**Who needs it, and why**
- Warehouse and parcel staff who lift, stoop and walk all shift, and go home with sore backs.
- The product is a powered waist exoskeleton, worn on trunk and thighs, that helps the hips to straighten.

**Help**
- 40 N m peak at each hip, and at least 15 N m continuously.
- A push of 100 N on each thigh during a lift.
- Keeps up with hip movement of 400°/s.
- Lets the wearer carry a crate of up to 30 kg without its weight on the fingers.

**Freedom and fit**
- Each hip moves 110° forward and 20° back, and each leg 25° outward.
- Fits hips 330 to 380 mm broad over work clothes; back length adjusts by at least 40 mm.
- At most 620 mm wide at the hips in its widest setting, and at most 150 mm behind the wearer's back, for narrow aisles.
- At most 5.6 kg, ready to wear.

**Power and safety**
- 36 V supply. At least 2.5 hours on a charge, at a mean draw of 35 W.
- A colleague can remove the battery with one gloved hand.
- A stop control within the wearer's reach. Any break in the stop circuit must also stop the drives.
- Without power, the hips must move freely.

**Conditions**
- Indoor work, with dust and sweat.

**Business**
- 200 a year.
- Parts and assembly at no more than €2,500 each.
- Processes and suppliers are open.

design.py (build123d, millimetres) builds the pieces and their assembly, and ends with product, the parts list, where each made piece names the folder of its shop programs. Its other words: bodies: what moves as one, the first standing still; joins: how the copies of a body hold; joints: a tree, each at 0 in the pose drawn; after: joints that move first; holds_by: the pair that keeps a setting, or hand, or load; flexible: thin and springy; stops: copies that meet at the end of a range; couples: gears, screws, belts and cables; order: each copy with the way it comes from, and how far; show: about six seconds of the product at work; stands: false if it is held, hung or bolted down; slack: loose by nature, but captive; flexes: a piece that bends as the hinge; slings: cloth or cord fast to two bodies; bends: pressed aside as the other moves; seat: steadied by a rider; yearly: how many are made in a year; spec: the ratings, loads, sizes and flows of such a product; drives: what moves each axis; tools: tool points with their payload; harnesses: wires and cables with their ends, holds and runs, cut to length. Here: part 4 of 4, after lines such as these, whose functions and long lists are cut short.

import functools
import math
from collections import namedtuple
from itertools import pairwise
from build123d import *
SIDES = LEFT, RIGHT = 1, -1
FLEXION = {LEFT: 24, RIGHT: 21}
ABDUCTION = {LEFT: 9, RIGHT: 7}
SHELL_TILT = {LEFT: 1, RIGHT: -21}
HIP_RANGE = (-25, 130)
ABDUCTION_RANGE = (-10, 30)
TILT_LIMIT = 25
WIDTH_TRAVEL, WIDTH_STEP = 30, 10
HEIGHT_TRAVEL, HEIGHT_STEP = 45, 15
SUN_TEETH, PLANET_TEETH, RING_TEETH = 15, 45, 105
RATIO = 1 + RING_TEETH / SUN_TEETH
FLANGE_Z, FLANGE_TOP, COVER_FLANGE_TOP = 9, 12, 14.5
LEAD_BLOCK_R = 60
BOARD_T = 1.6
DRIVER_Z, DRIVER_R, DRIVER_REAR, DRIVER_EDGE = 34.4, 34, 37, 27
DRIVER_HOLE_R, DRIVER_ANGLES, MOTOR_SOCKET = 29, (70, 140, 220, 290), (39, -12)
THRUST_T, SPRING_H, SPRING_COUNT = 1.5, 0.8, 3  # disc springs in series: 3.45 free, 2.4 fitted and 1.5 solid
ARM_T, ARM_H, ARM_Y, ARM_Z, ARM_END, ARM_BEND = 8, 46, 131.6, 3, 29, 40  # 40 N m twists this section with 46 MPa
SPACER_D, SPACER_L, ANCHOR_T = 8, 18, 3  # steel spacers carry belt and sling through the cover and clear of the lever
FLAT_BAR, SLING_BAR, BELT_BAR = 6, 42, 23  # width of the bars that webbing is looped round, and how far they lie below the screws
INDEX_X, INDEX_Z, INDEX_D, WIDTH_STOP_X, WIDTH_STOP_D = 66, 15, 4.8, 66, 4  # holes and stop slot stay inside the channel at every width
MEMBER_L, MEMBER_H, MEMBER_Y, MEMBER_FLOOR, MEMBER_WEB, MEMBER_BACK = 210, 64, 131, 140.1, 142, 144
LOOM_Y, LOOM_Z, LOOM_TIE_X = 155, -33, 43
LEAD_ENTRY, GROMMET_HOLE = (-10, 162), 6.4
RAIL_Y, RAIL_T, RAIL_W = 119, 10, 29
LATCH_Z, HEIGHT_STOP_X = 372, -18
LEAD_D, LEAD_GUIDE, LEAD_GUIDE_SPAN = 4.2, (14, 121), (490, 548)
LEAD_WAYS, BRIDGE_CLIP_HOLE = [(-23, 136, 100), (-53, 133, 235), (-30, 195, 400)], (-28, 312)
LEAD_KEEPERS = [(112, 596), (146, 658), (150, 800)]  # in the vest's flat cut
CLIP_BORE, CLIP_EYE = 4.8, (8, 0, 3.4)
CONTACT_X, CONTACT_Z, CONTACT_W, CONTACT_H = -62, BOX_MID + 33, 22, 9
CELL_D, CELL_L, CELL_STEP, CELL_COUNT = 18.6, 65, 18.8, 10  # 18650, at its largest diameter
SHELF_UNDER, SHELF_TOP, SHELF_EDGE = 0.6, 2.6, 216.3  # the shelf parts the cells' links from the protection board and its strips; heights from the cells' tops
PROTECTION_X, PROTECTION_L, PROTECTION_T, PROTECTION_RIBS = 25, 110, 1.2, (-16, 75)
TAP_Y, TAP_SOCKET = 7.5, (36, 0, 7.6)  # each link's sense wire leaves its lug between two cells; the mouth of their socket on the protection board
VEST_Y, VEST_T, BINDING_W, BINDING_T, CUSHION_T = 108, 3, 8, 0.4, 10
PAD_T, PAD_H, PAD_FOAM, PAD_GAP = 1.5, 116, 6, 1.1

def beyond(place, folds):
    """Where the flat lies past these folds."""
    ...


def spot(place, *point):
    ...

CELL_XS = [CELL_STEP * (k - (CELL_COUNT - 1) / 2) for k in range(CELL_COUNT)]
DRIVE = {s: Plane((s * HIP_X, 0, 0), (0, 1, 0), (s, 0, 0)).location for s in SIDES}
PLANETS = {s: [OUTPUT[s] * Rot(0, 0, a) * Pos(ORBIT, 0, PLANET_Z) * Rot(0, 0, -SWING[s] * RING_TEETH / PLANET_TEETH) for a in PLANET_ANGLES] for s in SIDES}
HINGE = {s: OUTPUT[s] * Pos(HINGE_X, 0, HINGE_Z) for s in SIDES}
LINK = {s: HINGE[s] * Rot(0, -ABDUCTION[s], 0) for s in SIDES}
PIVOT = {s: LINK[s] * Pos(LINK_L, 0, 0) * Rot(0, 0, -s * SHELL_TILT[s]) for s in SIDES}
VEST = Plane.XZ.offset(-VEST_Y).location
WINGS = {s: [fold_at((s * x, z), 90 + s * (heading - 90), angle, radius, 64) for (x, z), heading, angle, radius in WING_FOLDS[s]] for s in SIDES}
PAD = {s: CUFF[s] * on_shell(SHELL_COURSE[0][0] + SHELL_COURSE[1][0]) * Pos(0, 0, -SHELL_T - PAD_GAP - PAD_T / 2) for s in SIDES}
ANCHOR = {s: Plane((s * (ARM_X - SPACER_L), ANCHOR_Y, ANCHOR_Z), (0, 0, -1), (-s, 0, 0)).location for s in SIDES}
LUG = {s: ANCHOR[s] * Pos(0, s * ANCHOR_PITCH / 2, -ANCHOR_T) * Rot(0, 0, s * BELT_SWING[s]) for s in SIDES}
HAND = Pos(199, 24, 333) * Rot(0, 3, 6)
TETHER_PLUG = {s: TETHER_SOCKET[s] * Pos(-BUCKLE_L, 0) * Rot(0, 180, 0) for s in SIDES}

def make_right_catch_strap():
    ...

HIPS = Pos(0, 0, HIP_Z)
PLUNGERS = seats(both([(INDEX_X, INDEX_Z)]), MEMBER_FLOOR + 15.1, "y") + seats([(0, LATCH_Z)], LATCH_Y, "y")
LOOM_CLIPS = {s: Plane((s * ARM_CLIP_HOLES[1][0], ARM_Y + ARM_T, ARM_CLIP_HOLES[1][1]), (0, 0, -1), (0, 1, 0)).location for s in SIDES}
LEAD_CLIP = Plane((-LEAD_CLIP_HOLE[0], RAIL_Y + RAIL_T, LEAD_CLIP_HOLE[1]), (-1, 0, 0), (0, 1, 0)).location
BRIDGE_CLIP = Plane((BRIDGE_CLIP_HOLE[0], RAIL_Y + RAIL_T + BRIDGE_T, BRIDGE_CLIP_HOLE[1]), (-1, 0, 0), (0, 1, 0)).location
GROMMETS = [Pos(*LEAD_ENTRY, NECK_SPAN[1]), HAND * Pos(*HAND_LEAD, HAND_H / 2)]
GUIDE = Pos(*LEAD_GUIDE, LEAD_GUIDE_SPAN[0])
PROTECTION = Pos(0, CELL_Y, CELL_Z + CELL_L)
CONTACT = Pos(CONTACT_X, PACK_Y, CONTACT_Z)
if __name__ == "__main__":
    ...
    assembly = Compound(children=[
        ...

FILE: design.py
        HIPS * make_right_catch_strap(),  # Right catch strap-1
    ])


# ---- Product

HAND_OF = {LEFT: "left", RIGHT: "right"}
BELT_END = {LEFT: "Belt socket-1", RIGHT: "Belt plug-1"}
FRONT, BACK, UP, DOWN = [0, -1, 0], [0, 1, 0], [0, 0, 1], [0, 0, -1]
THIGH_PUSH = (20, 0, PAD_GAP + PAD_T / 2)
MOTOR = "frameless outer-rotor motor 88 x 10, 36 slots, 42 poles, 42 V, 7.5 A, 2.17 N m, with thermistor"
OUTPUT_ENCODER = "magnetic encoder ring 55, bore 50, and reader, absolute 17 bit, SPI, 3.3 V"
THIN_BEARING = "thin section bearing 50 x 66 x 8, four-point, 2RS, 5 kN"
SMALL_BEARING = "ball bearing MR106ZZ, 6 x 10 x 3"
PLUNGER = "index plunger M8x1, pin 4, travel 4, no rest position"
BLADE_CONTACT = "battery blade connector, 2 poles, 60 V 20 A"


def made(material, finish, *names):
    return {name: {"folder": name.lower().replace(" ", "_"), "material": material, "finish": finish} for name in names}


def handed(*names):
    return [f"{hand} {name}" for name in names for hand in ("Left", "Right")]


def standard(designation, *names, finish="blackened steel"):
    return {name: {"bought": designation, "finish": finish} for name in names}


def unit(designation, material, finish, grams):
    return {"bought": designation, "material": material, "finish": finish, "grams": grams}


def copies(name, count=1):
    return [f"{name}-{k + 1}" for k in range(count)]


def own(s, name, count):
    """One side's copies of a piece that both sides have."""
    return copies(name, 2 * count)[count * (s == RIGHT):][:count]


def one(s, name):
    return own(s, name, 1)[0] if name[0].isupper() else f"{HAND_OF[s].title()} {name}-1"


def point(place, *at):
    return [round(v, 3) for v in spot(HIPS * place, *at or (0, 0, 0))]


def direction(place, *way):
    return [round(v, 6) for v in spot(place, *way) - place.position]


def put(what, way=None, travel=30):
    return {"put": [what] if isinstance(what, str) else what, **({"from": way, "travel": travel} if way else {})}


def sewn(*names):  # soft pieces are laid in by hand, then sewn, glued or screwed down
    return [{"put": [name], "in_place": "threaded"} for name in names]


def strap(name, *fittings):
    """A strap, and the buckles that are threaded on before its end is sewn."""
    return sewn(name) + [{"put": [fitting], "along": name} for fitting in fittings]


def group(name, steps, way, travel):
    return [{"group": name, "steps": steps}, put("@" + name, way, travel)]


def side_bodies(s):
    hand, k = HAND_OF[s], SIDES.index(s) + 1

    def every(*names, **counted):
        return [one(s, name) for name in names] + [copy for name, count in counted.items() for copy in own(s, name.replace("_", " "), count)]

    return {
        f"{hand} hip": every("Frame arm", "side cover", "Side cover screw", "front cover", "rear housing", "cap", "Strap bar", "Anchor plate", "Cable clip", "Clip screw",
                             "Drive housing", "Ring gear", "Stator", "Ring key", "Gear cover", "Output bearing outer ring", "Output bearing balls", "Bearing retainer",
                             "Encoder reader", "Rear bearing outer ring", "Motor cover",
                             "Driver board", Housing_screw=5, Front_cover_screw=2, Cap_rim_screw=4, Cap_tail_screw=2, Anchor_spacer=2, Anchor_screw=2, Drive_screw=7, Retainer_screw=6,
                             Cover_key=2, Output_bearing_seal=2, Reader_screw=2, Motor_cover_screw=6, Driver_board_screw=4),
        f"{hand} lever": every("Hip lever", "Lever cover", "Planet carrier", "Carrier plate", "Output bearing inner ring", "Encoder ring", "Front bearing outer ring", "Hinge pin", "Hinge clip",
                               Carrier_screw=3, Planet_pin=3, Planet_shim=6, Lever_screw=6, Lever_dowel=2),
        f"{hand} rotor": every("Sun shaft", "Rotor hub", "Magnet ring", "Encoder magnet", "Front bearing inner ring", "Rear bearing inner ring"),
        **{f"{hand} planet {n + 1}": list(pair) for n, pair in enumerate(zip(own(s, "Planet gear", 3), own(s, "Needle bearing", 3)))},
        f"{hand} thigh": every("Thigh link", "Pivot bush", "Link sleeve", Hinge_bush=2, Sleeve_screw=2),
        f"{hand} cuff": every("Thigh shell", "Shell pivot", "Tilt pin", "Thrust washer", "Pivot washer", "Pivot screw", "thigh pad", "thigh cushion", "Pad keeper", "thigh band", "upper band",
                              "Thigh hook", "Band tab", "Pull tab", "Thigh catch", "catch strap", "sling tether", Catch_keeper=2, Shell_screw=4, Disc_spring=SPRING_COUNT),
        f"{hand} belt": every("Belt lug", "belt tab", "Belt ladder lock", "belt", "Belt slider") + [BELT_END[s]],
        f"{hand} index pin": [f"Plunger pin-{k}"],
    }


def side_joints(s):
    hand = HAND_OF[s]
    leg_raised = {f"{hand} flexion": 85}

    def hinge(name, parent, child, place, way, **more):
        return {"name": f"{hand} {name}", "type": "hinge", "on": f"{hand} {parent}", "moves": f"{hand} {child}", "at": point(place), "axis": way, **more}

    return [
        {"name": f"{hand} width lock", "type": "slide", "on": "frame", "moves": f"{hand} index pin", "at": point(PLUNGERS[SIDES.index(s)]), "axis": BACK, "range": [0, 4]},
        {"name": f"{hand} width", "type": "slide", "on": "frame", "moves": f"{hand} hip", "at": point(Pos(s * WIDTH_STOP_X, ARM_Y + ARM_T / 2)), "axis": [s, 0, 0],
         "range": [0, WIDTH_TRAVEL], "after": {f"{hand} width lock": 4}, "holds_by": [one(s, "Plunger pin"), one(s, "Frame arm")]},
        hinge("flexion", "hip", "lever", DRIVE[s], [-1, 0, 0], range=[end - FLEXION[s] for end in HIP_RANGE]),
        hinge("motor", "hip", "rotor", DRIVE[s], [-1, 0, 0]),
        *[hinge(f"planet {n + 1}", "lever", f"planet {n + 1}", place, [-1, 0, 0]) for n, place in enumerate(PLANETS[s])],
        hinge("abduction", "lever", "thigh", HINGE[s], direction(HINGE[s], 0, -1, 0), range=[end - ABDUCTION[s] for end in ABDUCTION_RANGE], after=leg_raised, holds_by="hand", posed=True),
        hinge("shell tilt", "thigh", "cuff", PIVOT[s], direction(PIVOT[s], 0, 0, -s), range=[end * TILT_LIMIT - SHELL_TILT[s] for end in (-1, 1)],
              after=leg_raised, holds_by=[one(s, "Thrust washer"), one(s, "Thigh link")]),
        hinge("belt swing", "hip", "belt", LUG[s], [-1, 0, 0], slack=True),
    ]


def side_couples(s):
    hand, planets = HAND_OF[s], own(s, "Planet gear", 3)
    return [*[{"follows": f"{hand} planet {n + 1}", "drive": f"{hand} flexion", "ratio": -RING_TEETH / PLANET_TEETH, "between": [gear, one(s, "Ring gear")], "planet": True}
              for n, gear in enumerate(planets)],
            {"follows": f"{hand} motor", "drive": f"{hand} flexion", "ratio": RATIO, "between": [one(s, "Sun shaft"), planets[0]], "planet": True}]


def side_joins(s):
    # "glue" in the drive is retaining compound; keys and the spline carry the gears' torque
    # A fitting that is sewn hangs in a loop which is bar-tacked shut round its bar; a running strap is only threaded through its ladder lock, which pinches it under load
    # The thigh hook hangs in the running loop of its band, which the band tab holds shut
    pairs = {"glue": [("Ring gear", "Drive housing"), ("Ring key", "Drive housing"), ("Gear cover", "Drive housing"), ("Stator", "Drive housing"), ("Output bearing outer ring", "Drive housing"),
                      ("Encoder ring", "Planet carrier"), ("Front bearing outer ring", "Planet carrier"), ("Front bearing inner ring", "Sun shaft"), ("Rotor hub", "Sun shaft"),
                      ("Magnet ring", "Rotor hub"), ("Encoder magnet", "Sun shaft"), ("Lever cover", "Hip lever"), ("thigh cushion", "thigh pad")],
             "press": [("Output bearing inner ring", "Planet carrier"), ("Rear bearing inner ring", "Sun shaft"), ("Pivot bush", "Thigh link"), ("Tilt pin", "Shell pivot"), ("Strap bar", "front cover")],
             "sew": [("Shoulder ladder lock", "Shoulder tab"), ("Hook ladder lock", "hook strap"), ("Load hook", "hook hanger"), ("Belt ladder lock", "belt tab"),
                     ("Sling ladder lock", "sling hanger"), ("Buckle socket", "Sling tab"), ("sling tether", "upper band"), ("Pad keeper", "thigh pad"), ("thigh band", "thigh pad"),
                     ("upper band", "thigh band"), ("Band tab", "thigh band"), ("Pull tab", "Thigh hook"), ("catch strap", "Thigh catch"), ("catch strap", "thigh pad")],
             "linked": [("Thigh hook", "thigh band")],
             "snap": [("Buckle plug", "Buckle socket")]}
    return ([[one(s, a), one(s, b), how] for how in pairs for a, b in pairs[how]]
            + [[pin, one(s, "Planet carrier"), "press"] for pin in own(s, "Planet pin", 3) + own(s, "Lever dowel", 2)]
            + [[key, one(s, "Drive housing"), "glue"] for key in own(s, "Cover key", 2)]
            + [[cup, gear, "press"] for cup, gear in zip(own(s, "Needle bearing", 3), own(s, "Planet gear", 3))]
            + [[bush, one(s, "Thigh link"), "press"] for bush in own(s, "Hinge bush", 2)]
            + [[keeper, one(s, name), "sew"] for keeper in own(s, "Catch keeper", 2) for name in ("Thigh catch", "thigh pad")]
            + [[one(s, name), "Vest-1", "sew"] for name in ("Shoulder tab", "hook strap", "Wing keeper")]
            + [[one(s, name), "Seat sling-1", "sew"] for name in ("sling strap", "Sling tab")]
            + [[one(s, name), "Lumbar pad-1", "sew"] for name in ("Lumbar keeper", "Lumbar wing")] + [[BELT_END[s], one(s, "belt"), "sew"]])

def drive_steps(s):
    hand, out, inner, shims = HAND_OF[s], [s, 0, 0], [-s, 0, 0], own(s, "Planet shim", 6)

    def rings(bearing):
        return [one(s, f"{bearing} bearing {ring} ring") for ring in ("outer", "inner")]

    planets = [step for gear, cup in zip(own(s, "Planet gear", 3), own(s, "Needle bearing", 3)) for step in group(f"{gear} with needles", [put(gear), put(cup, out)], out, 30)]
    carrier = [put(one(s, "Planet carrier")), put(own(s, "Lever dowel", 2), inner), put(own(s, "Planet pin", 3), out), put(rings("Front"), out), put(shims[:3], out), *planets,
               put(rings("Output") + [one(s, "Output bearing balls")] + own(s, "Output bearing seal", 2), inner), put(one(s, "Encoder ring"), inner)]
    rotor = [put(one(s, "Sun shaft")), put(one(s, "Rotor hub"), out), put(one(s, "Magnet ring"), inner), put(rings("Rear"), out), put(one(s, "Encoder magnet"), out)]
    return group(f"{hand} drive", [
        put(one(s, "Drive housing")), put(one(s, "Ring gear"), out), put([one(s, "Ring key")] + own(s, "Cover key", 2), out), put(one(s, "Stator"), out),
        *group(f"{hand} carrier", carrier, inner, 40), put(one(s, "Bearing retainer"), inner), put(own(s, "Retainer screw", 6), inner),
        put(shims[3:], out), put(one(s, "Carrier plate"), out), put(own(s, "Carrier screw", 3), out), put(one(s, "Gear cover"), out), *group(f"{hand} motor rotor", rotor, out, 40),
        put(one(s, "Motor cover"), out, 40), put(own(s, "Motor cover screw", 6), out),
        put(one(s, "Driver board"), out), put(own(s, "Driver board screw", 4), out), put(one(s, "Frame arm"), inner), put(own(s, "Drive screw", 7), inner),
        put(one(s, "Encoder reader"), inner), put(own(s, "Reader screw", 2), inner)], FRONT, 40)


def cover_steps(s):
    out, inner = [s, 0, 0], [-s, 0, 0]
    return [{"put": [one(s, "front cover")], "path": [[0, -22, 0], [-s * 30, 0, 0], [0, -200, 0]]}, put(one(s, "rear housing"), out, 230),
            put(own(s, "Housing screw", 5) + own(s, "Front cover screw", 2), FRONT), put(one(s, "side cover"), inner, 40), put(one(s, "cap"), out, 50),
            put(own(s, "Cap rim screw", 4) + own(s, "Cap tail screw", 2) + own(s, "Side cover screw", 1), inner), put(one(s, "Strap bar"), inner, 40)]


def leg_steps(s):
    hand, inner = HAND_OF[s], [-s, 0, 0]
    out, medial, ahead, behind = (direction(LINK[s], *way) for way in ((0, 0, 1), (0, 0, -1), (0, -s, 0), (0, s, 0)))
    bushes = own(s, "Hinge bush", 2)
    shell = [put(one(s, "Shell pivot")), put(one(s, "Tilt pin"), out), put(one(s, "Thigh shell"), medial), put(own(s, "Shell screw", 4), medial)]
    thigh = [put(one(s, "Thigh link")), put(bushes[0], direction(LINK[s], 0, 1, 0)), put(bushes[1], direction(LINK[s], 0, -1, 0)), put(one(s, "Pivot bush"), medial),
             *group(f"{hand} shell", shell, medial, 30), put(one(s, "Thrust washer"), out), *[put(spring, out) for spring in own(s, "Disc spring", SPRING_COUNT)],
             put(one(s, "Pivot washer"), out), put(one(s, "Pivot screw"), out), put(one(s, "Link sleeve"), out), put(own(s, "Sleeve screw", 2), out)]
    return [put(one(s, "Hip lever"), inner, 50), put(own(s, "Lever screw", 6), inner), put(one(s, "Lever cover"), inner),
            *group(f"{hand} leg", thigh, direction(LINK[s], 1, 0, 0), 35), put(one(s, "Hinge pin"), ahead, 45), put(one(s, "Hinge clip"), direction(HINGE[s], -1, 0, 0), 12)]


def vest_steps():
    """The vest is finished on the sewing machine before it is stitched to the back plate."""
    wings = [step for s in SIDES for step in strap(one(s, "Shoulder tab"), one(s, "Shoulder ladder lock")) + strap(one(s, "hook strap"), one(s, "Hook ladder lock")) + sewn(one(s, "Wing keeper"))]
    return [put("Vest-1"), *sewn("Vest binding-1", "Lifter strap-1"), *strap("Chest tab-1", "Buckle socket-3"), *strap("Chest strap-1", "Buckle plug-3"), *wings,
            *strap("Controller hanger-1", "Controller case-1")]


def textile_steps(s):
    inner = [-s, 0, 0]
    return [put(own(s, "Anchor spacer", 2), inner), put(one(s, "Belt lug"), inner), *strap(one(s, "belt tab"), one(s, "Belt ladder lock")),
            put(one(s, "Anchor plate"), inner), *strap(one(s, "sling hanger"), one(s, "Sling ladder lock")), put(own(s, "Anchor screw", 2), inner),
            *strap(one(s, "belt"), one(s, "Belt slider"), BELT_END[s]), *strap(one(s, "hook hanger"), one(s, "Load hook")),
            *sewn(*[one(s, name) for name in ("sling strap", "shoulder strap", "Pad keeper", "thigh pad")]),
            *strap(one(s, "catch strap"), one(s, "Thigh catch")), *sewn(*own(s, "Catch keeper", 2)), *strap(one(s, "thigh band"), one(s, "Thigh hook")),
            *sewn(*[one(s, name) for name in ("upper band", "Band tab", "thigh cushion", "Pull tab")])]


def cell_steps():
    cells, rings, links = copies("Cell", CELL_COUNT), copies("Cell ring", CELL_COUNT), copies("Cell link", CELL_COUNT - 1)
    return [put(cells[::2]), put(cells[1::2], BACK), put(rings[::2], UP), put(rings[1::2], DOWN), put(links[::2], DOWN), put(links[1::2], UP), put("Protection board-1", UP)]


def end(copy, by, place, at, out, row, **more):
    return {"on": copy, "by": by, "at": point(place, *at), "out": direction(place, *out), "row": direction(place, *row), **more}


def grip(copy, place, at, along):
    return {"by": copy, "at": point(place, *at), "along": direction(place, *along)}


def straight(first, second, size, amps, colours):
    """Wires from pin 1 to pin 1, 2 to 2 and so on; colours has one for each net."""
    return [[net, f"{first}.{pin}", f"{second}.{pin}", f"{size} {colour}", amps] for pin, (net, colour) in enumerate(colours.items(), 1)]


def side_harnesses(s):
    hand, drive, k = HAND_OF[s].title(), DRIVE[s], SIDES.index(s)

    def driver(ref, **more):
        return {"board": one(s, "Driver board"), "ref": ref, **more}

    def via(*points):
        return [point(drive, *p) for p in points]

    def stator(y, pitch):
        return end(one(s, "Stator"), "lead", drive, (LEAD_BLOCK_R, y, FLANGE_TOP + 1), UP, (0, 1, 0), pitch=pitch)

    return [
        {"name": f"{hand} motor lead", "after": own(s, "Driver board screw", 4)[0],
         "ends": {"winding": stator(-2, 2.2), "driver": end(one(s, "Driver board"), "MR30", drive, (*MOTOR_SOCKET, DRIVER_Z + BOARD_T + 2.6), (1, 0, 0), (0, 1, 0))},
         "runs": [["winding", 44, *via((LEAD_BLOCK_R + 3, -8, 31)), "driver"]],
         "wires": straight("winding", "driver", "AWG20 silicone", 7.5, {"U": "yellow", "V": "green", "W": "blue"})},
        {"name": f"{hand} thermistor lead", "after": own(s, "Driver board screw", 4)[0],
         "ends": {"winding": stator(-7.5, 1), "driver": driver("J4")},
         "runs": [["winding", 85, *via((LEAD_BLOCK_R - 6, -20, 29), (38, -31, 36), (18, -34, 38)), "driver"]],
         "wires": straight("winding", "driver", "AWG30 PTFE", 0.01, {"NTC": "white", "GND": "black"})},
        {"name": f"{hand} encoder lead", "after": own(s, "Reader screw", 2)[0],
         "ends": {"reader": end(one(s, "Encoder reader"), "lead", drive, (44.2, 0, 4.5), (1, 0, 0), (0, 1, 0), pitch=1), "driver": driver("J3")},
         "runs": [["reader", 85, *via((62, 0, 5.5), (69, 2, 14), (64, 14, 34)), "driver"]],
         "wires": straight("reader", "driver", "AWG30 PTFE", 0.05, {"+3V3": "red", "GND": "black", "SCK": "yellow", "MISO": "green", "MOSI": "blue", "CS_OUT": "white"})},
        {"name": f"{hand} loom", "after": "Main board screw-1",
         "ends": {"feed": {"board": "Main board-1", "ref": f"J{2 + k}"}, "bus": {"board": "Main board-1", "ref": f"J{4 + k}"}, "power": driver("J1"), "can": driver("J2")},
         "holds": {"tie": {"tie": "Waist box-1", "at": point(Pos(s * LOOM_TIE_X, LOOM_Y, LOOM_Z - 3.8)), "along": [s, 0, 0]},
                   "clip": {**grip(one(s, "Cable clip"), LOOM_CLIPS[s], CLIP_EYE, (0, 1, 0)), "after": one(s, "Cable clip")},
                   "fork": {"at": point(drive, 88, 0, 32), "along": direction(drive, 1, 0, 0)}},
         "runs": [["feed", 51, "tie"], {"via": ["bus", 45, "tie"], "cover": "twisted"},
                  {"via": ["tie", 160, point(Pos(s * 100, LOOM_Y, -38)), point(Pos(s * 104, LOOM_Y, 0)), "clip", 145, point(Pos(s * 205, 135, 8)), "fork"], "cover": "braid"},
                  ["fork", 44, "power"], {"via": ["fork", 70, point(drive, 55, -24, 35), "can"], "cover": "twisted"}],
         "wires": straight("feed", "power", "AWG18 silicone", 5, {"GND": "black", f"+36V_{hand[0]}>+36V": "red"})
         + straight("bus", "can", "AWG28 silicone", 0.05, {"CANH": "yellow", "CANL": "green", "ENABLE": "white"})},
    ]


def hand_lead():
    cores = {"+3V3": "red", "GND": "black", "POWER": "brown", "STOP": "white", "MODE": "green", "LAMP": "yellow"}
    blade, crest, chest = (beyond(VEST, WINGS[LEFT][:k]) * Pos(*at, -(VEST_T + LEAD_D) / 2) for k, at in enumerate(LEAD_KEEPERS))
    rise, behind_rail, loop = (point(Pos(at)) for at in LEAD_WAYS)

    def taped(copy, place, along):
        return {"by": "tape", "on": copy, "at": point(place), "along": direction(place, *along)}

    return {"name": "Hand lead", "after": "@keys",
            "ends": {"main": {"board": "Main board-1", "ref": "J6"}, "keys": {"board": "Key board-1", "ref": "J1", "fitted_in_place": True},
                     "jacket": {"by": "strip", "at": point(GROMMETS[0], 0, 0, -7), "along": UP}},
            "holds": {"box": grip("Grommet-1", GROMMETS[0], (0, 0, -1), UP),
                      "waist": taped("Cross member-1", Pos(LEAD_ENTRY[0] - 4, MEMBER_BACK + LEAD_D / 2, MEMBER_H / 2 - 7), UP),
                      "rail": grip("Cable clip-3", LEAD_CLIP, CLIP_EYE, (0, 1, 0)),
                      "bridge": grip("Cable clip-4", BRIDGE_CLIP, CLIP_EYE, (0, 1, 0)),
                      "guide foot": grip("Lead guide-1", GUIDE, (0, 0, 3), UP), "guide tip": grip("Lead guide-1", GUIDE, (0, 0, 54), UP),
                      "shoulder": taped("Vest-1", blade, (1, 0.7, 0)), "crest": taped("Vest-1", crest, (0.4, 1, 0)), "chest": taped("Vest-1", chest, (0, 1, 0)),
                      "case": grip("Grommet-2", GROMMETS[1], (0, 0, -1), UP)},
            "runs": [["main", 31, "jacket", 6, "box", 57, "waist", 143, rise, "rail", 155, behind_rail, "bridge", 248, loop, "guide foot", 51, "guide tip", 121, "shoulder"],
                     {"via": ["shoulder", 82, "crest", 150, "chest"], "cover": "braid"}, ["chest", 163, "case", 63, "keys"]],
            "wires": straight("main", "jacket", "AWG28", 0.05, cores),
            "cables": [{"kind": "6x0.08 orange PUR cable", "d": LEAD_D, "from": "jacket", "to": "keys",
                        "cores": [[net, str(pin), str(pin), colour, 0.05] for pin, (net, colour) in enumerate(cores.items(), 1)]}]}


def battery_leads():
    poles = {"GND": "black", "BAT+": "red"}
    return [{"name": "Dock lead", "after": "Controller screw-1",
             "ends": {"blades": end("Dock contact-1", "solder", CONTACT, (CONTACT_W / 2, -7, 0), (1, 0, 0), UP, pitch=5), "main": {"board": "Main board-1", "ref": "J1", "keyed": "the only XT30 with sockets in the box"}},
             "runs": [["blades", 85, point(CONTACT, 34, -14, 0), point(CONTACT, 16, -22, 2), "main"]], "wires": straight("blades", "main", "AWG16 silicone", 10, poles)},
            {"name": "Pack lead", "after": "@cells",
             "ends": {"board": end("Protection board-1", "solder", PROTECTION, (-24, -3, SHELF_TOP + PROTECTION_T), (-1, 0, 0.7), (0, 1, 0), pitch=5),
                      "socket": end("Pack contact-1", "solder", CONTACT, (CONTACT_W / 2, 8.5, 0), (1, 0, 0), (0, 1, 0), pitch=5)},
             "runs": [["board", 28, "socket"]], "wires": straight("board", "socket", "AWG16 silicone", 10, poles)}]


def sense_lead():
    """One wire from each link between two cells to the protection board; those from the lower links rise in the grooves between the cells.

    The board counts from the pack's minus end: tap Bn goes to pin n and stands n cells, n x 3.6 V, above minus. So B1 is the last link and B9 the first.
    """
    taps = {n: (CELL_XS[-n] - CELL_STEP / 2, TAP_Y, -CELL_L if n % 2 else 0.2) for n in range(1, CELL_COUNT)}
    forks = {n: (taps[n][0] + 7, TAP_Y + 0.5, SHELF_TOP + 3.4) for n in (5, 6, 7, 8)}
    return {"name": "Sense lead", "after": "Protection board-1",
            "ends": {"board": end("Protection board-1", "JST ZH 9", PROTECTION, TAP_SOCKET, UP, (-1, 0, 0)),
                     **{f"B{n}": end(f"Cell link-{CELL_COUNT - n}", "solder", PROTECTION, at, UP, (1, 0, 0)) for n, at in taps.items()}},
            "holds": {f"fork {n}": {"at": point(PROTECTION, *at), "along": [1, 0, 0]} for n, at in forks.items()},
            "runs": [["board", 36, "fork 5", 19, "fork 6", 19, "fork 7", 19, "fork 8", 96, point(PROTECTION, taps[9][0], TAP_Y, -4), "B9"],
                     *[[f"fork {n}", 11 + n % 2 * CELL_L, f"B{n}"] for n in forks],
                     *[["board", length, point(PROTECTION, taps[n][0], TAP_Y, SHELF_TOP + 4), f"B{n}"] for n, length in ((4, 29), (3, 86), (2, 33), (1, 126))]],
            "wires": [[f"B{n}", f"B{n}.1", f"board.{n}", "AWG28 PTFE white", 0.1] for n in taps]}


def swings(seat, left, right):
    return {"seat swing": seat, "left belt swing": left, "right belt swing": right}


product = {
    "name": "Powered waist exoskeleton",
    "yearly": 200,
    "pieces": {
        **made("aluminium 6061-T6", "#26262a anodised aluminium", "Cross member", "Frame arm", "Anchor plate", "Belt lug", "Rail bridge"),
        **made("aluminium 6061-T6", "aluminium", "Drive housing", "Motor cover", "Bearing retainer"),
        **made("aluminium 7075-T6", "aluminium", "Planet carrier", "Carrier plate", "Gear cover", "Rotor hub"),
        **made("aluminium 7075-T6", "#26262a anodised aluminium", "Slide plate", "Hip lever", "Thigh link", "Shell pivot", *handed("spine rail")),
        **made("alloy steel 42CrMo4", "steel", "Ring gear"),
        **made("case-hardening steel 16MnCr5", "steel", "Planet gear", "Planet pin", "Sun shaft"),
        **made("alloy steel 42CrMo4", "nickel", "Hinge pin"),
        **made("PA6", "#202024 plastic", *handed("side cover", "front cover", "rear housing")),
        **made("PA6-GF30", "#202024 plastic", "Thigh shell"),
        **made("PA12", "#202024 plastic", "Back plate", "Lumbar plate", "Waist box", "Battery dock", "Battery case",
               "Battery lid", "Controller case", "Controller lid", "Lever cover"),
        **made("PA6", "#38383a plastic", "Link sleeve"),
        **made("PA12", "#8f9bb8 paint", *handed("cap")),
        **made("PA12", "#303034 plastic", "Load hook"),
        **made("PA12", "#b4b4b8 plastic", "Lead guide"),
        **made("FR4", "green", "Driver board", "Main board", "Key board"),
        **made("fabric", "#141417 fabric", "Vest", "Lumbar pad", "Lumbar keeper", "Lumbar wing", "Shoulder tab", "Chest tab", "Chest strap", "Wing keeper", "Controller hanger",
               "Seat sling", "Sling band", "Sling tab", "Pad keeper", "Catch keeper", "Band tab", "Lifter strap",
               *handed("thigh pad", "shoulder strap", "hook strap", "hook hanger", "belt tab", "belt", "sling hanger", "sling strap", "sling tether", "thigh band", "upper band", "catch strap")),
        **made("fabric", "#f0601c fabric", "Pull tab"),
        **made("foam", "#101014 fabric", "Back cushion", "Lumbar cushion", *handed("thigh cushion")),  # EVA, faced with mesh
        "Vest binding": unit("binding tape 20 x 0.4, 2.6 m", "polyester fabric", "#c8321e fabric", 11),
        "Stator": unit(MOTOR, "electrical steel and copper", "copper", 185),
        "Magnet ring": unit(MOTOR, "steel and neodymium", "steel", 69),
        "Encoder ring": unit(OUTPUT_ENCODER, "steel", "blackened steel", 9),
        "Encoder reader": unit(OUTPUT_ENCODER, "potted board", "black plastic", 2),
        "Encoder magnet": unit("diametral disc magnet 4 x 3, N35H", "neodymium", "nickel", 0.3),
        "Output bearing outer ring": unit(THIN_BEARING, "bearing steel", "ground steel", 29.2),
        "Output bearing inner ring": unit(THIN_BEARING, "bearing steel", "ground steel", 25.4),
        "Output bearing balls": unit(THIN_BEARING, "steel balls in a brass cage", "brass", 7.8),
        "Output bearing seal": unit(THIN_BEARING, "rubber NBR", "black rubber", 0.3),
        "Needle bearing": unit("drawn cup needle bearing HK0608, 6 x 10 x 8", "bearing steel", "bright steel", 2.1),
        **standard("BEARING 685", "Front bearing outer ring", "Front bearing inner ring", finish="steel"),
        "Rear bearing outer ring": unit(SMALL_BEARING, "bearing steel", "steel", 0.5),
        "Rear bearing inner ring": unit(SMALL_BEARING, "bearing steel", "steel", 0.3),
        "Planet shim": unit("shim ring DIN 988 6 x 12 x 0.5", "spring steel", "steel", 0.3),
        "Hinge bush": unit("flanged plain bush 8 x 10 x 7.5, flange 15, steel-backed PTFE", "steel, bronze and PTFE", "steel", 2.1),
        "Pivot bush": unit("flanged plain bush 14 x 16 x 11.5, flange 22, steel-backed PTFE", "steel, bronze and PTFE", "steel", 5.2),
        "Thrust washer": unit("thrust washer 14 x 24 x 1.5, plain bearing plastic", "filled pa6 with solid lubricant", "dark grey plastic", 0.6),
        "Gib": unit("plain bearing strip 42 x 7 x 1.5, steel-backed PTFE", "steel, bronze and PTFE", "steel", 3.3),
        "Slide liner": unit("plain bearing foil 46 x 13.5 x 0.5, PTFE on bronze mesh, etched for bonding", "bronze mesh with a sliding layer", "dark grey plastic", 1.3),
        "Anchor spacer": unit("steel spacer sleeve 4.3 x 8 x 18", "steel", "blackened steel", 5),
        "Plunger body": {**unit(PLUNGER, "zinc steel", "zinc steel", 6), "threads": [{"male": True, "d": 8, "pitch": 1, "from": [0, 0, -1], "to": [0, 0, -15]}]},
        "Plunger pin": unit(PLUNGER, "steel pin, blackened, with a pa6 knob", "black", 6),
        "Cable clip": unit("nylon P-clip 4.8", "PA6", "black plastic", 0.4),
        "Grommet": unit("strain relief grommet, cable 4.2, hole 6.4, wall 2", "TPE rubber", "black rubber", 0.2),
        "Cell": unit("lithium cell 18650, 3.6 V 3.0 Ah, 20 A, flat top", "lithium cell in a steel can", "#3c78b4 plastic", 47),
        "Cell ring": unit("insulating ring for 18650 cells, 18 x 9 x 0.3, self-adhesive", "fish paper", "#5a7a64 paper", 0.07),
        "Cell link": unit("nickel welding strip 10 x 0.2, with solder lug", "nickel", "nickel", 0.5),
        "Protection board": unit("10S protection board, 36 V 15 A, with balancer and thermistor, B1 next to B-", "FR4 with nickel strips", "green", 12),
        "Dock contact": unit(BLADE_CONTACT + ", plug", "PBT and brass", "black plastic", 5),
        "Pack contact": unit(BLADE_CONTACT + ", socket", "PBT and bronze", "black plastic", 5),
        "Power key": unit("tact switch 6 x 6 with round cap 11, silver", "PBT", "#c8c8cc plastic", 1),
        "Stop key": unit("tact switch 6 x 6, normally closed, with round cap 11, red", "PBT", "#a01e28 plastic", 1),
        "Mode key": unit("tact switch 6 x 6 with round cap 11, green", "PBT", "#3cb45a plastic", 1),
        "Shoulder ladder lock": unit("ladder lock 20 mm", "acetal", "black plastic", 3),
        "Buckle socket": unit("side-release buckle 20 mm, socket", "acetal", "black plastic", 5),
        "Buckle plug": unit("side-release buckle 20 mm, plug", "acetal", "black plastic", 4),
        **{name: unit("ladder lock 25 mm", "acetal", "black plastic", 4) for name in ("Hook ladder lock", "Sling ladder lock")},
        "Belt ladder lock": unit("ladder lock 38 mm", "acetal", "black plastic", 5),
        "Belt slider": unit("strap slider 38 mm", "acetal", "black plastic", 3),
        "Belt socket": unit("side-release belt buckle 38 mm, socket", "acetal", "black plastic", 9),
        "Belt plug": unit("side-release belt buckle 38 mm, plug", "acetal", "black plastic", 8),
        "Thigh hook": unit("magnetic band buckle 80 mm, hook", "PA6-GF30", "#3c3c40 plastic", 17),
        "Thigh catch": unit("magnetic band buckle 80 mm, catch", "PA6-GF30", "#3c3c40 plastic", 17),
        # Machine screws go in with medium threadlocker; gears and needles run in grease
        **standard("ISO4762 M2x5", "Reader screw"),
        **standard("ISO4762 M2.5x5", "Motor cover screw"),
        **standard("ISO4762 M4x14", "Plate screw"),
        **standard("ISO4026 M5x6", "Gib screw"),
        **standard("ISO7380 M2.5x5", "Driver board screw"),
        **standard("ISO7380 M2.5x6", "Retainer screw"),
        **standard("ISO7380 M3x6", "Clip screw"),
        **standard("ISO7380 M3x8", "Front cover screw", finish="stainless steel"),
        **standard("ISO7380 M3x10", "Sleeve screw", "Bridge screw", finish="stainless steel"),
        **standard("ISO7380 M3x12", "Lead clip screw", finish="stainless steel"),
        **standard("TAPPING 4.2x16", "Height stop screw"),
        **standard("ISO7380 M4x8", "Width stop screw"),
        **standard("ISO7380 M4x8", "Side cover screw", finish="stainless steel"),
        **standard("ISO7380 M4x25", "Anchor screw", finish="stainless steel"),
        **standard("ISO7380 M4x12", "Box screw"),
        **standard("ISO7380 M5x20", "Rail screw", finish="stainless steel"),
        **standard("ISO7380 M6x20", "Pivot screw"),
        **standard("ISO10642 M3x10", "Carrier screw"),
        **standard("ISO10642 M4x10", "Drive screw", "Shell screw"),
        **standard("ISO10642 M4x16", "Lumbar screw"),
        **standard("ISO10642 M5x16", "Lever screw"),
        **standard("TAPPING 2.2x6.5", "Main board screw"),
        **standard("TAPPING 2.2x9.5", "Controller screw"),
        **standard("TAPPING 2.2x16", "Cap rim screw"),
        **standard("TAPPING 2.9x9.5", "Housing screw", "Cap tail screw", "Dock screw", "Battery screw"),
        **standard("ISO2338 2.5x5", "Ring key", finish="steel"),
        **standard("ISO2338 2.5x10", "Cover key", finish="steel"),
        "Tilt pin": unit("slotted roll pin ISO 8752 5 x 10", "spring steel", "blackened steel", 0.9),
        "Strap bar": unit("grooved pin ISO 8740 3 x 28", "stainless steel", "stainless steel", 1.5),
        "Lever dowel": unit("slotted roll pin ISO 8752 4 x 14", "spring steel", "blackened steel", 0.9),
        **standard("ISO4032 M3", "Lead clip nut"),
        **standard("ISO4035 M8x1", "Plunger nut"),
        "Disc spring": {**unit("disc spring DIN 2093 C 20 x 10.2 x 0.5, 220 N as fitted", "spring steel", "blackened steel", 0.9), "flexible": True},
        **standard("DIN6799 6", "Hinge clip"),
        "Pivot washer": unit("large washer ISO 7093 M6, 6.4 x 18 x 1.6", "steel", "zinc steel", 2.8),
    },
    "bodies": {
        "frame": ["Cross member-1"],
        "back": [f"{name}-1" for name in ("Back plate", "Height stop screw", "Lead guide", "Vest", "Vest binding", "Back cushion", "Lifter strap", "Chest tab", "Chest strap",
                                          "Controller hanger", "Controller case", "Controller lid", "Key board", "Power key", "Stop key", "Mode key",
                                          *handed("shoulder strap", "hook strap", "hook hanger"))]
        + [copy for name in ("Shoulder tab", "Shoulder ladder lock", "Wing keeper", "Hook ladder lock", "Load hook", "Controller screw") for copy in copies(name, 2)]
        + ["Buckle socket-3", "Buckle plug-3", "Plunger body-3", "Plunger nut-3", "Plunger nut-4", "Grommet-2"],
        "height pin": ["Plunger pin-3"],
        "seat": ["Seat sling-1", "Sling band-1"] + [one(s, name) for s in SIDES for name in ("sling hanger", "Sling ladder lock", "sling strap", "Sling tab", "Buckle socket", "Buckle plug")],
        **side_bodies(LEFT), **side_bodies(RIGHT),
    },
    "joins": [*side_joins(LEFT), *side_joins(RIGHT)] + [[f"{a}-1", f"{b}-1", how] for a, b, how in [
        ("Vest", "Back plate", "sew"), ("Vest binding", "Vest", "sew"), ("Back cushion", "Vest", "glue"), ("Lumbar cushion", "Lumbar pad", "glue"), ("Lifter strap", "Vest", "sew"),
        ("Chest tab", "Vest", "sew"), ("Chest strap", "Vest", "sew"), ("Controller hanger", "Left hook strap", "sew"), ("Controller hanger", "Controller case", "sew"),
        ("Sling band", "Seat sling", "sew"), ("Lead guide", "Back plate", "glue"), ("Dock contact", "Battery dock", "glue"),
        ("Pack contact", "Battery case", "glue"), ("Protection board", "Battery case", "glue"), ("Battery case", "Battery dock", "snap"),
        ("Power key", "Key board", "solder"), ("Stop key", "Key board", "solder"), ("Mode key", "Key board", "solder")]]
    + [["Buckle socket-3", "Chest tab-1", "sew"], ["Buckle plug-3", "Chest strap-1", "sew"]]
    + [[cell, "Battery case-1", "glue"] for cell in copies("Cell", CELL_COUNT)] + [["Protection board-1", f"Cell-{k}", "weld"] for k in (1, CELL_COUNT)]
    + [[f"Cell link-{k}", f"Cell-{k + n}", "weld"] for k in range(1, CELL_COUNT) for n in (0, 1)]
    + [[ring, cell, "glue"] for ring, cell in zip(copies("Cell ring", CELL_COUNT), copies("Cell", CELL_COUNT))] + [[liner, "Cross member-1", "glue"] for liner in copies("Slide liner", 4)],
    "joints": [
        {"name": "height lock", "type": "slide", "on": "back", "moves": "height pin", "at": point(PLUNGERS[2]), "axis": BACK, "range": [0, 4]},
        {"name": "back height", "type": "slide", "on": "frame", "moves": "back", "at": point(Pos(0, RAIL_Y + RAIL_T / 2, LATCH_Z)), "axis": UP, "range": [0, HEIGHT_TRAVEL],
         "after": {"height lock": 4}, "holds_by": ["Plunger pin-3", "Rail bridge-1"]},
        *side_joints(LEFT), *side_joints(RIGHT),
        {"name": "seat swing", "type": "hinge", "on": "right hip", "moves": "seat", "at": point(ANCHOR[RIGHT], SLING_BAR, 0, ANCHOR_T / 2), "axis": [-1, 0, 0],
         "flexes": "Right sling hanger-1", "slack": True},
    ],
    "stops": [stop for s in SIDES for stop in (
        *[{"joint": f"{HAND_OF[s]} width", "at": end, "between": [one(s, "Frame arm"), one(s, "Width stop screw")]} for end in (0, WIDTH_TRAVEL)],
        *[{"joint": f"{HAND_OF[s]} abduction", "at": end - ABDUCTION[s], "between": [one(s, "Thigh link"), one(s, "Hip lever")]} for end in ABDUCTION_RANGE],
        *[{"joint": f"{HAND_OF[s]} shell tilt", "at": end * TILT_LIMIT - SHELL_TILT[s], "between": [one(s, "Tilt pin"), one(s, "Thigh link")]} for end in (-1, 1)])]
    + [{"joint": "back height", "at": end, "between": ["Height stop screw-1", "Rail bridge-1"]} for end in (0, HEIGHT_TRAVEL)],
    "couples": side_couples(LEFT) + side_couples(RIGHT),
    # 0.289 N m/A through 8:1: 7.5 A rated, 18 A peak; 150 rpm at 36 V
    "drives": [{"joint": f"{HAND_OF[s]} flexion", "by": [one(s, "Stator"), one(s, "Magnet ring")], "rated": 17, "peak": 40, "speed": 890, "brake": False} for s in SIDES],
    "tools": [{"on": one(s, "Thigh shell"), "at": point(PAD[s], *THIGH_PUSH), "payload_kg": 10} for s in SIDES],
    "slings": [[one(s, name), body, f"{HAND_OF[s]} {other}"] for s in SIDES for name, body, other in (("shoulder strap", "back", "hip"), ("sling hanger", "seat", "hip"), ("sling tether", "seat", "cuff"))],
    "bends": [["Right hook hanger-1", "Left cap-1"], ["Right hook hanger-1", "Left side cover-1"], ["Left belt tab-1", "Hip lever-1"]]
    + [[one(s, "belt tab"), one(s, "sling hanger")] for s in SIDES],
    # Rails: the pack's power cells give 36 V and bear 20 A; its protection board watches each of them and passes 15 A. The main board fuses that at 12 A, switches it,
    #   and feeds each driver through 8 A; a converter behind 1 A and a damping resistor gives it 3.3 V, 0.6 A. Each driver makes its own 12 V for the gates and 3.3 V for its controller and encoders.
    # Motors: three half bridges each, 7.5 A rated and 18 A peak, by the motor lead at J5; the winding's thermistor goes to J4. There are no brakes and no fan.
    # Encoders: the rotor's sits under the driver; the output's reaches J3 by the encoder lead. The trunk's inertial sensor is on the main board.
    # Stop: the red key is normally closed. Pressing it, or a break in the hand lead, clears a latch on the main board, which opens the 36 V switch and takes ENABLE,
    #   through both looms, from all six gate drivers. The loop also opens the switch by a transistor of its own. Only the power key sets the latch again.
    #   The three processors read these lines through resistors of 100k or more, and can hold none of them high. A pull-down keeps the drives off while the main one resets.
    # The pack is charged off the robot, through its blade socket. J7 of the main board is a spare port for force sensors.
    "harnesses": [*side_harnesses(LEFT), *side_harnesses(RIGHT), hand_lead(), *battery_leads(), sense_lead()],
    "order": [
        put("Cross member-1"), put(copies("Slide liner", 4), FRONT), *drive_steps(LEFT), *drive_steps(RIGHT),
        *group("slide plate", [put("Slide plate-1"), put(copies("Gib", 4), BACK)], FRONT, 30), put(copies("Plate screw", 12), FRONT), put(copies("Gib screw", 8), FRONT),
        put(copies("Width stop screw", 2) + copies("Plunger nut", 2), BACK), *[put([f"Plunger body-{k}", f"Plunger pin-{k}"], BACK) for k in (1, 2)],
        put("Waist box-1", BACK, 50), put(copies("Box screw", 4), BACK, 70), put("Grommet-1", UP), put("Main board-1", BACK), put(copies("Main board screw", 6), BACK),
        put(copies("Cable clip", 2), BACK), put(copies("Clip screw", 2), BACK), *cover_steps(LEFT), *cover_steps(RIGHT),
        put(["Left spine rail-1", "Right spine rail-1"], FRONT), put(copies("Rail screw", 4), FRONT), put("Rail bridge-1", BACK), put(copies("Bridge screw", 4), FRONT),
        put("Lead clip screw-1", FRONT), put(["Cable clip-3", "Cable clip-4"], BACK), put(["Lead clip nut-1", "Clip screw-3"], BACK),
        put("Lumbar plate-1", FRONT), put(copies("Lumbar screw", 4), FRONT),
        *group("back plate", [put("Back plate-1"), {"put": ["Plunger nut-3"], "path": [[0, -8, 0], [0, 0, -50]]}, *group("vest", vest_steps(), FRONT, 60), put("Back cushion-1", FRONT)], UP, 160),
        put("Height stop screw-1", BACK), put("Plunger nut-4", BACK), put(["Plunger body-3", "Plunger pin-3"], BACK), put("Lead guide-1", UP),
        *leg_steps(LEFT), *leg_steps(RIGHT),
        *sewn(*copies("Lumbar keeper", 2), *copies("Lumbar wing", 2)), put("Lumbar pad-1", FRONT), put("Lumbar cushion-1", FRONT),
        *textile_steps(LEFT), *textile_steps(RIGHT), *sewn("Seat sling-1", "Sling band-1"),
        *[step for s in SIDES for step in strap(one(s, "Sling tab"), one(s, "Buckle socket"))
          + [put(one(s, "Buckle plug"), direction(TETHER_PLUG[s], 1, 0, 0)), *sewn(one(s, "sling tether"))]],
        put("Grommet-2", direction(HAND, *UP), 10),
        *group("keys", [put("Key board-1"), put(["Power key-1", "Stop key-1", "Mode key-1"], direction(HAND, *FRONT))], direction(HAND, *FRONT), 30),
        put("Controller lid-1", direction(HAND, *FRONT)), put(copies("Controller screw", 2), direction(HAND, *BACK)),
        *group("dock", [put("Battery dock-1"), put("Dock contact-1", FRONT)], BACK, 30), put(copies("Dock screw", 6), BACK),
        *group("battery", [put("Battery case-1"), put("Pack contact-1", BACK), *group("cells", cell_steps(), BACK, 30),
                           put("Battery lid-1", BACK), put(copies("Battery screw", 4), BACK)], BACK, 40),
    ],
    "show": [
        {"move": {"left abduction": 2, "right abduction": 12}, "seconds": 0.4},
        {"move": {"left flexion": -22, "right flexion": -19, "right shell tilt": 12, **swings(-23, -18, -18)}, "seconds": 0.7},
        {"move": {"left flexion": 66, "right flexion": 69, **swings(58, 54, 0)}, "seconds": 1.4},
        {"move": {"left flexion": -22, "right flexion": -19, **swings(-23, -18, -18)}, "seconds": 1.2},
        {"move": {"left flexion": 2, "right flexion": -23, **swings(-27, 1, -21)}, "seconds": 0.7},
        {"move": {"left flexion": -26, "right flexion": 5, **swings(-27, -21, -21)}, "seconds": 0.9},
        {"move": {"left flexion": 0, "right flexion": 0, "right shell tilt": 0, **swings(0, 0, 0)}, "seconds": 0.6},
        {"move": {"left abduction": 0, "right abduction": 0}, "seconds": 0.4},
    ],
    "stands": False,  # it is worn
    "spec": {"grams": 5600, "volts": 36,
             "loads": [{"joint": f"{HAND_OF[s]} flexion", "newton_metres": 40} for s in SIDES]
             + [{"on": one(s, "Thigh shell"), "newtons": 100, "way": direction(PAD[s], *UP), "at": point(PAD[s], *THIGH_PUSH)} for s in SIDES]},
}
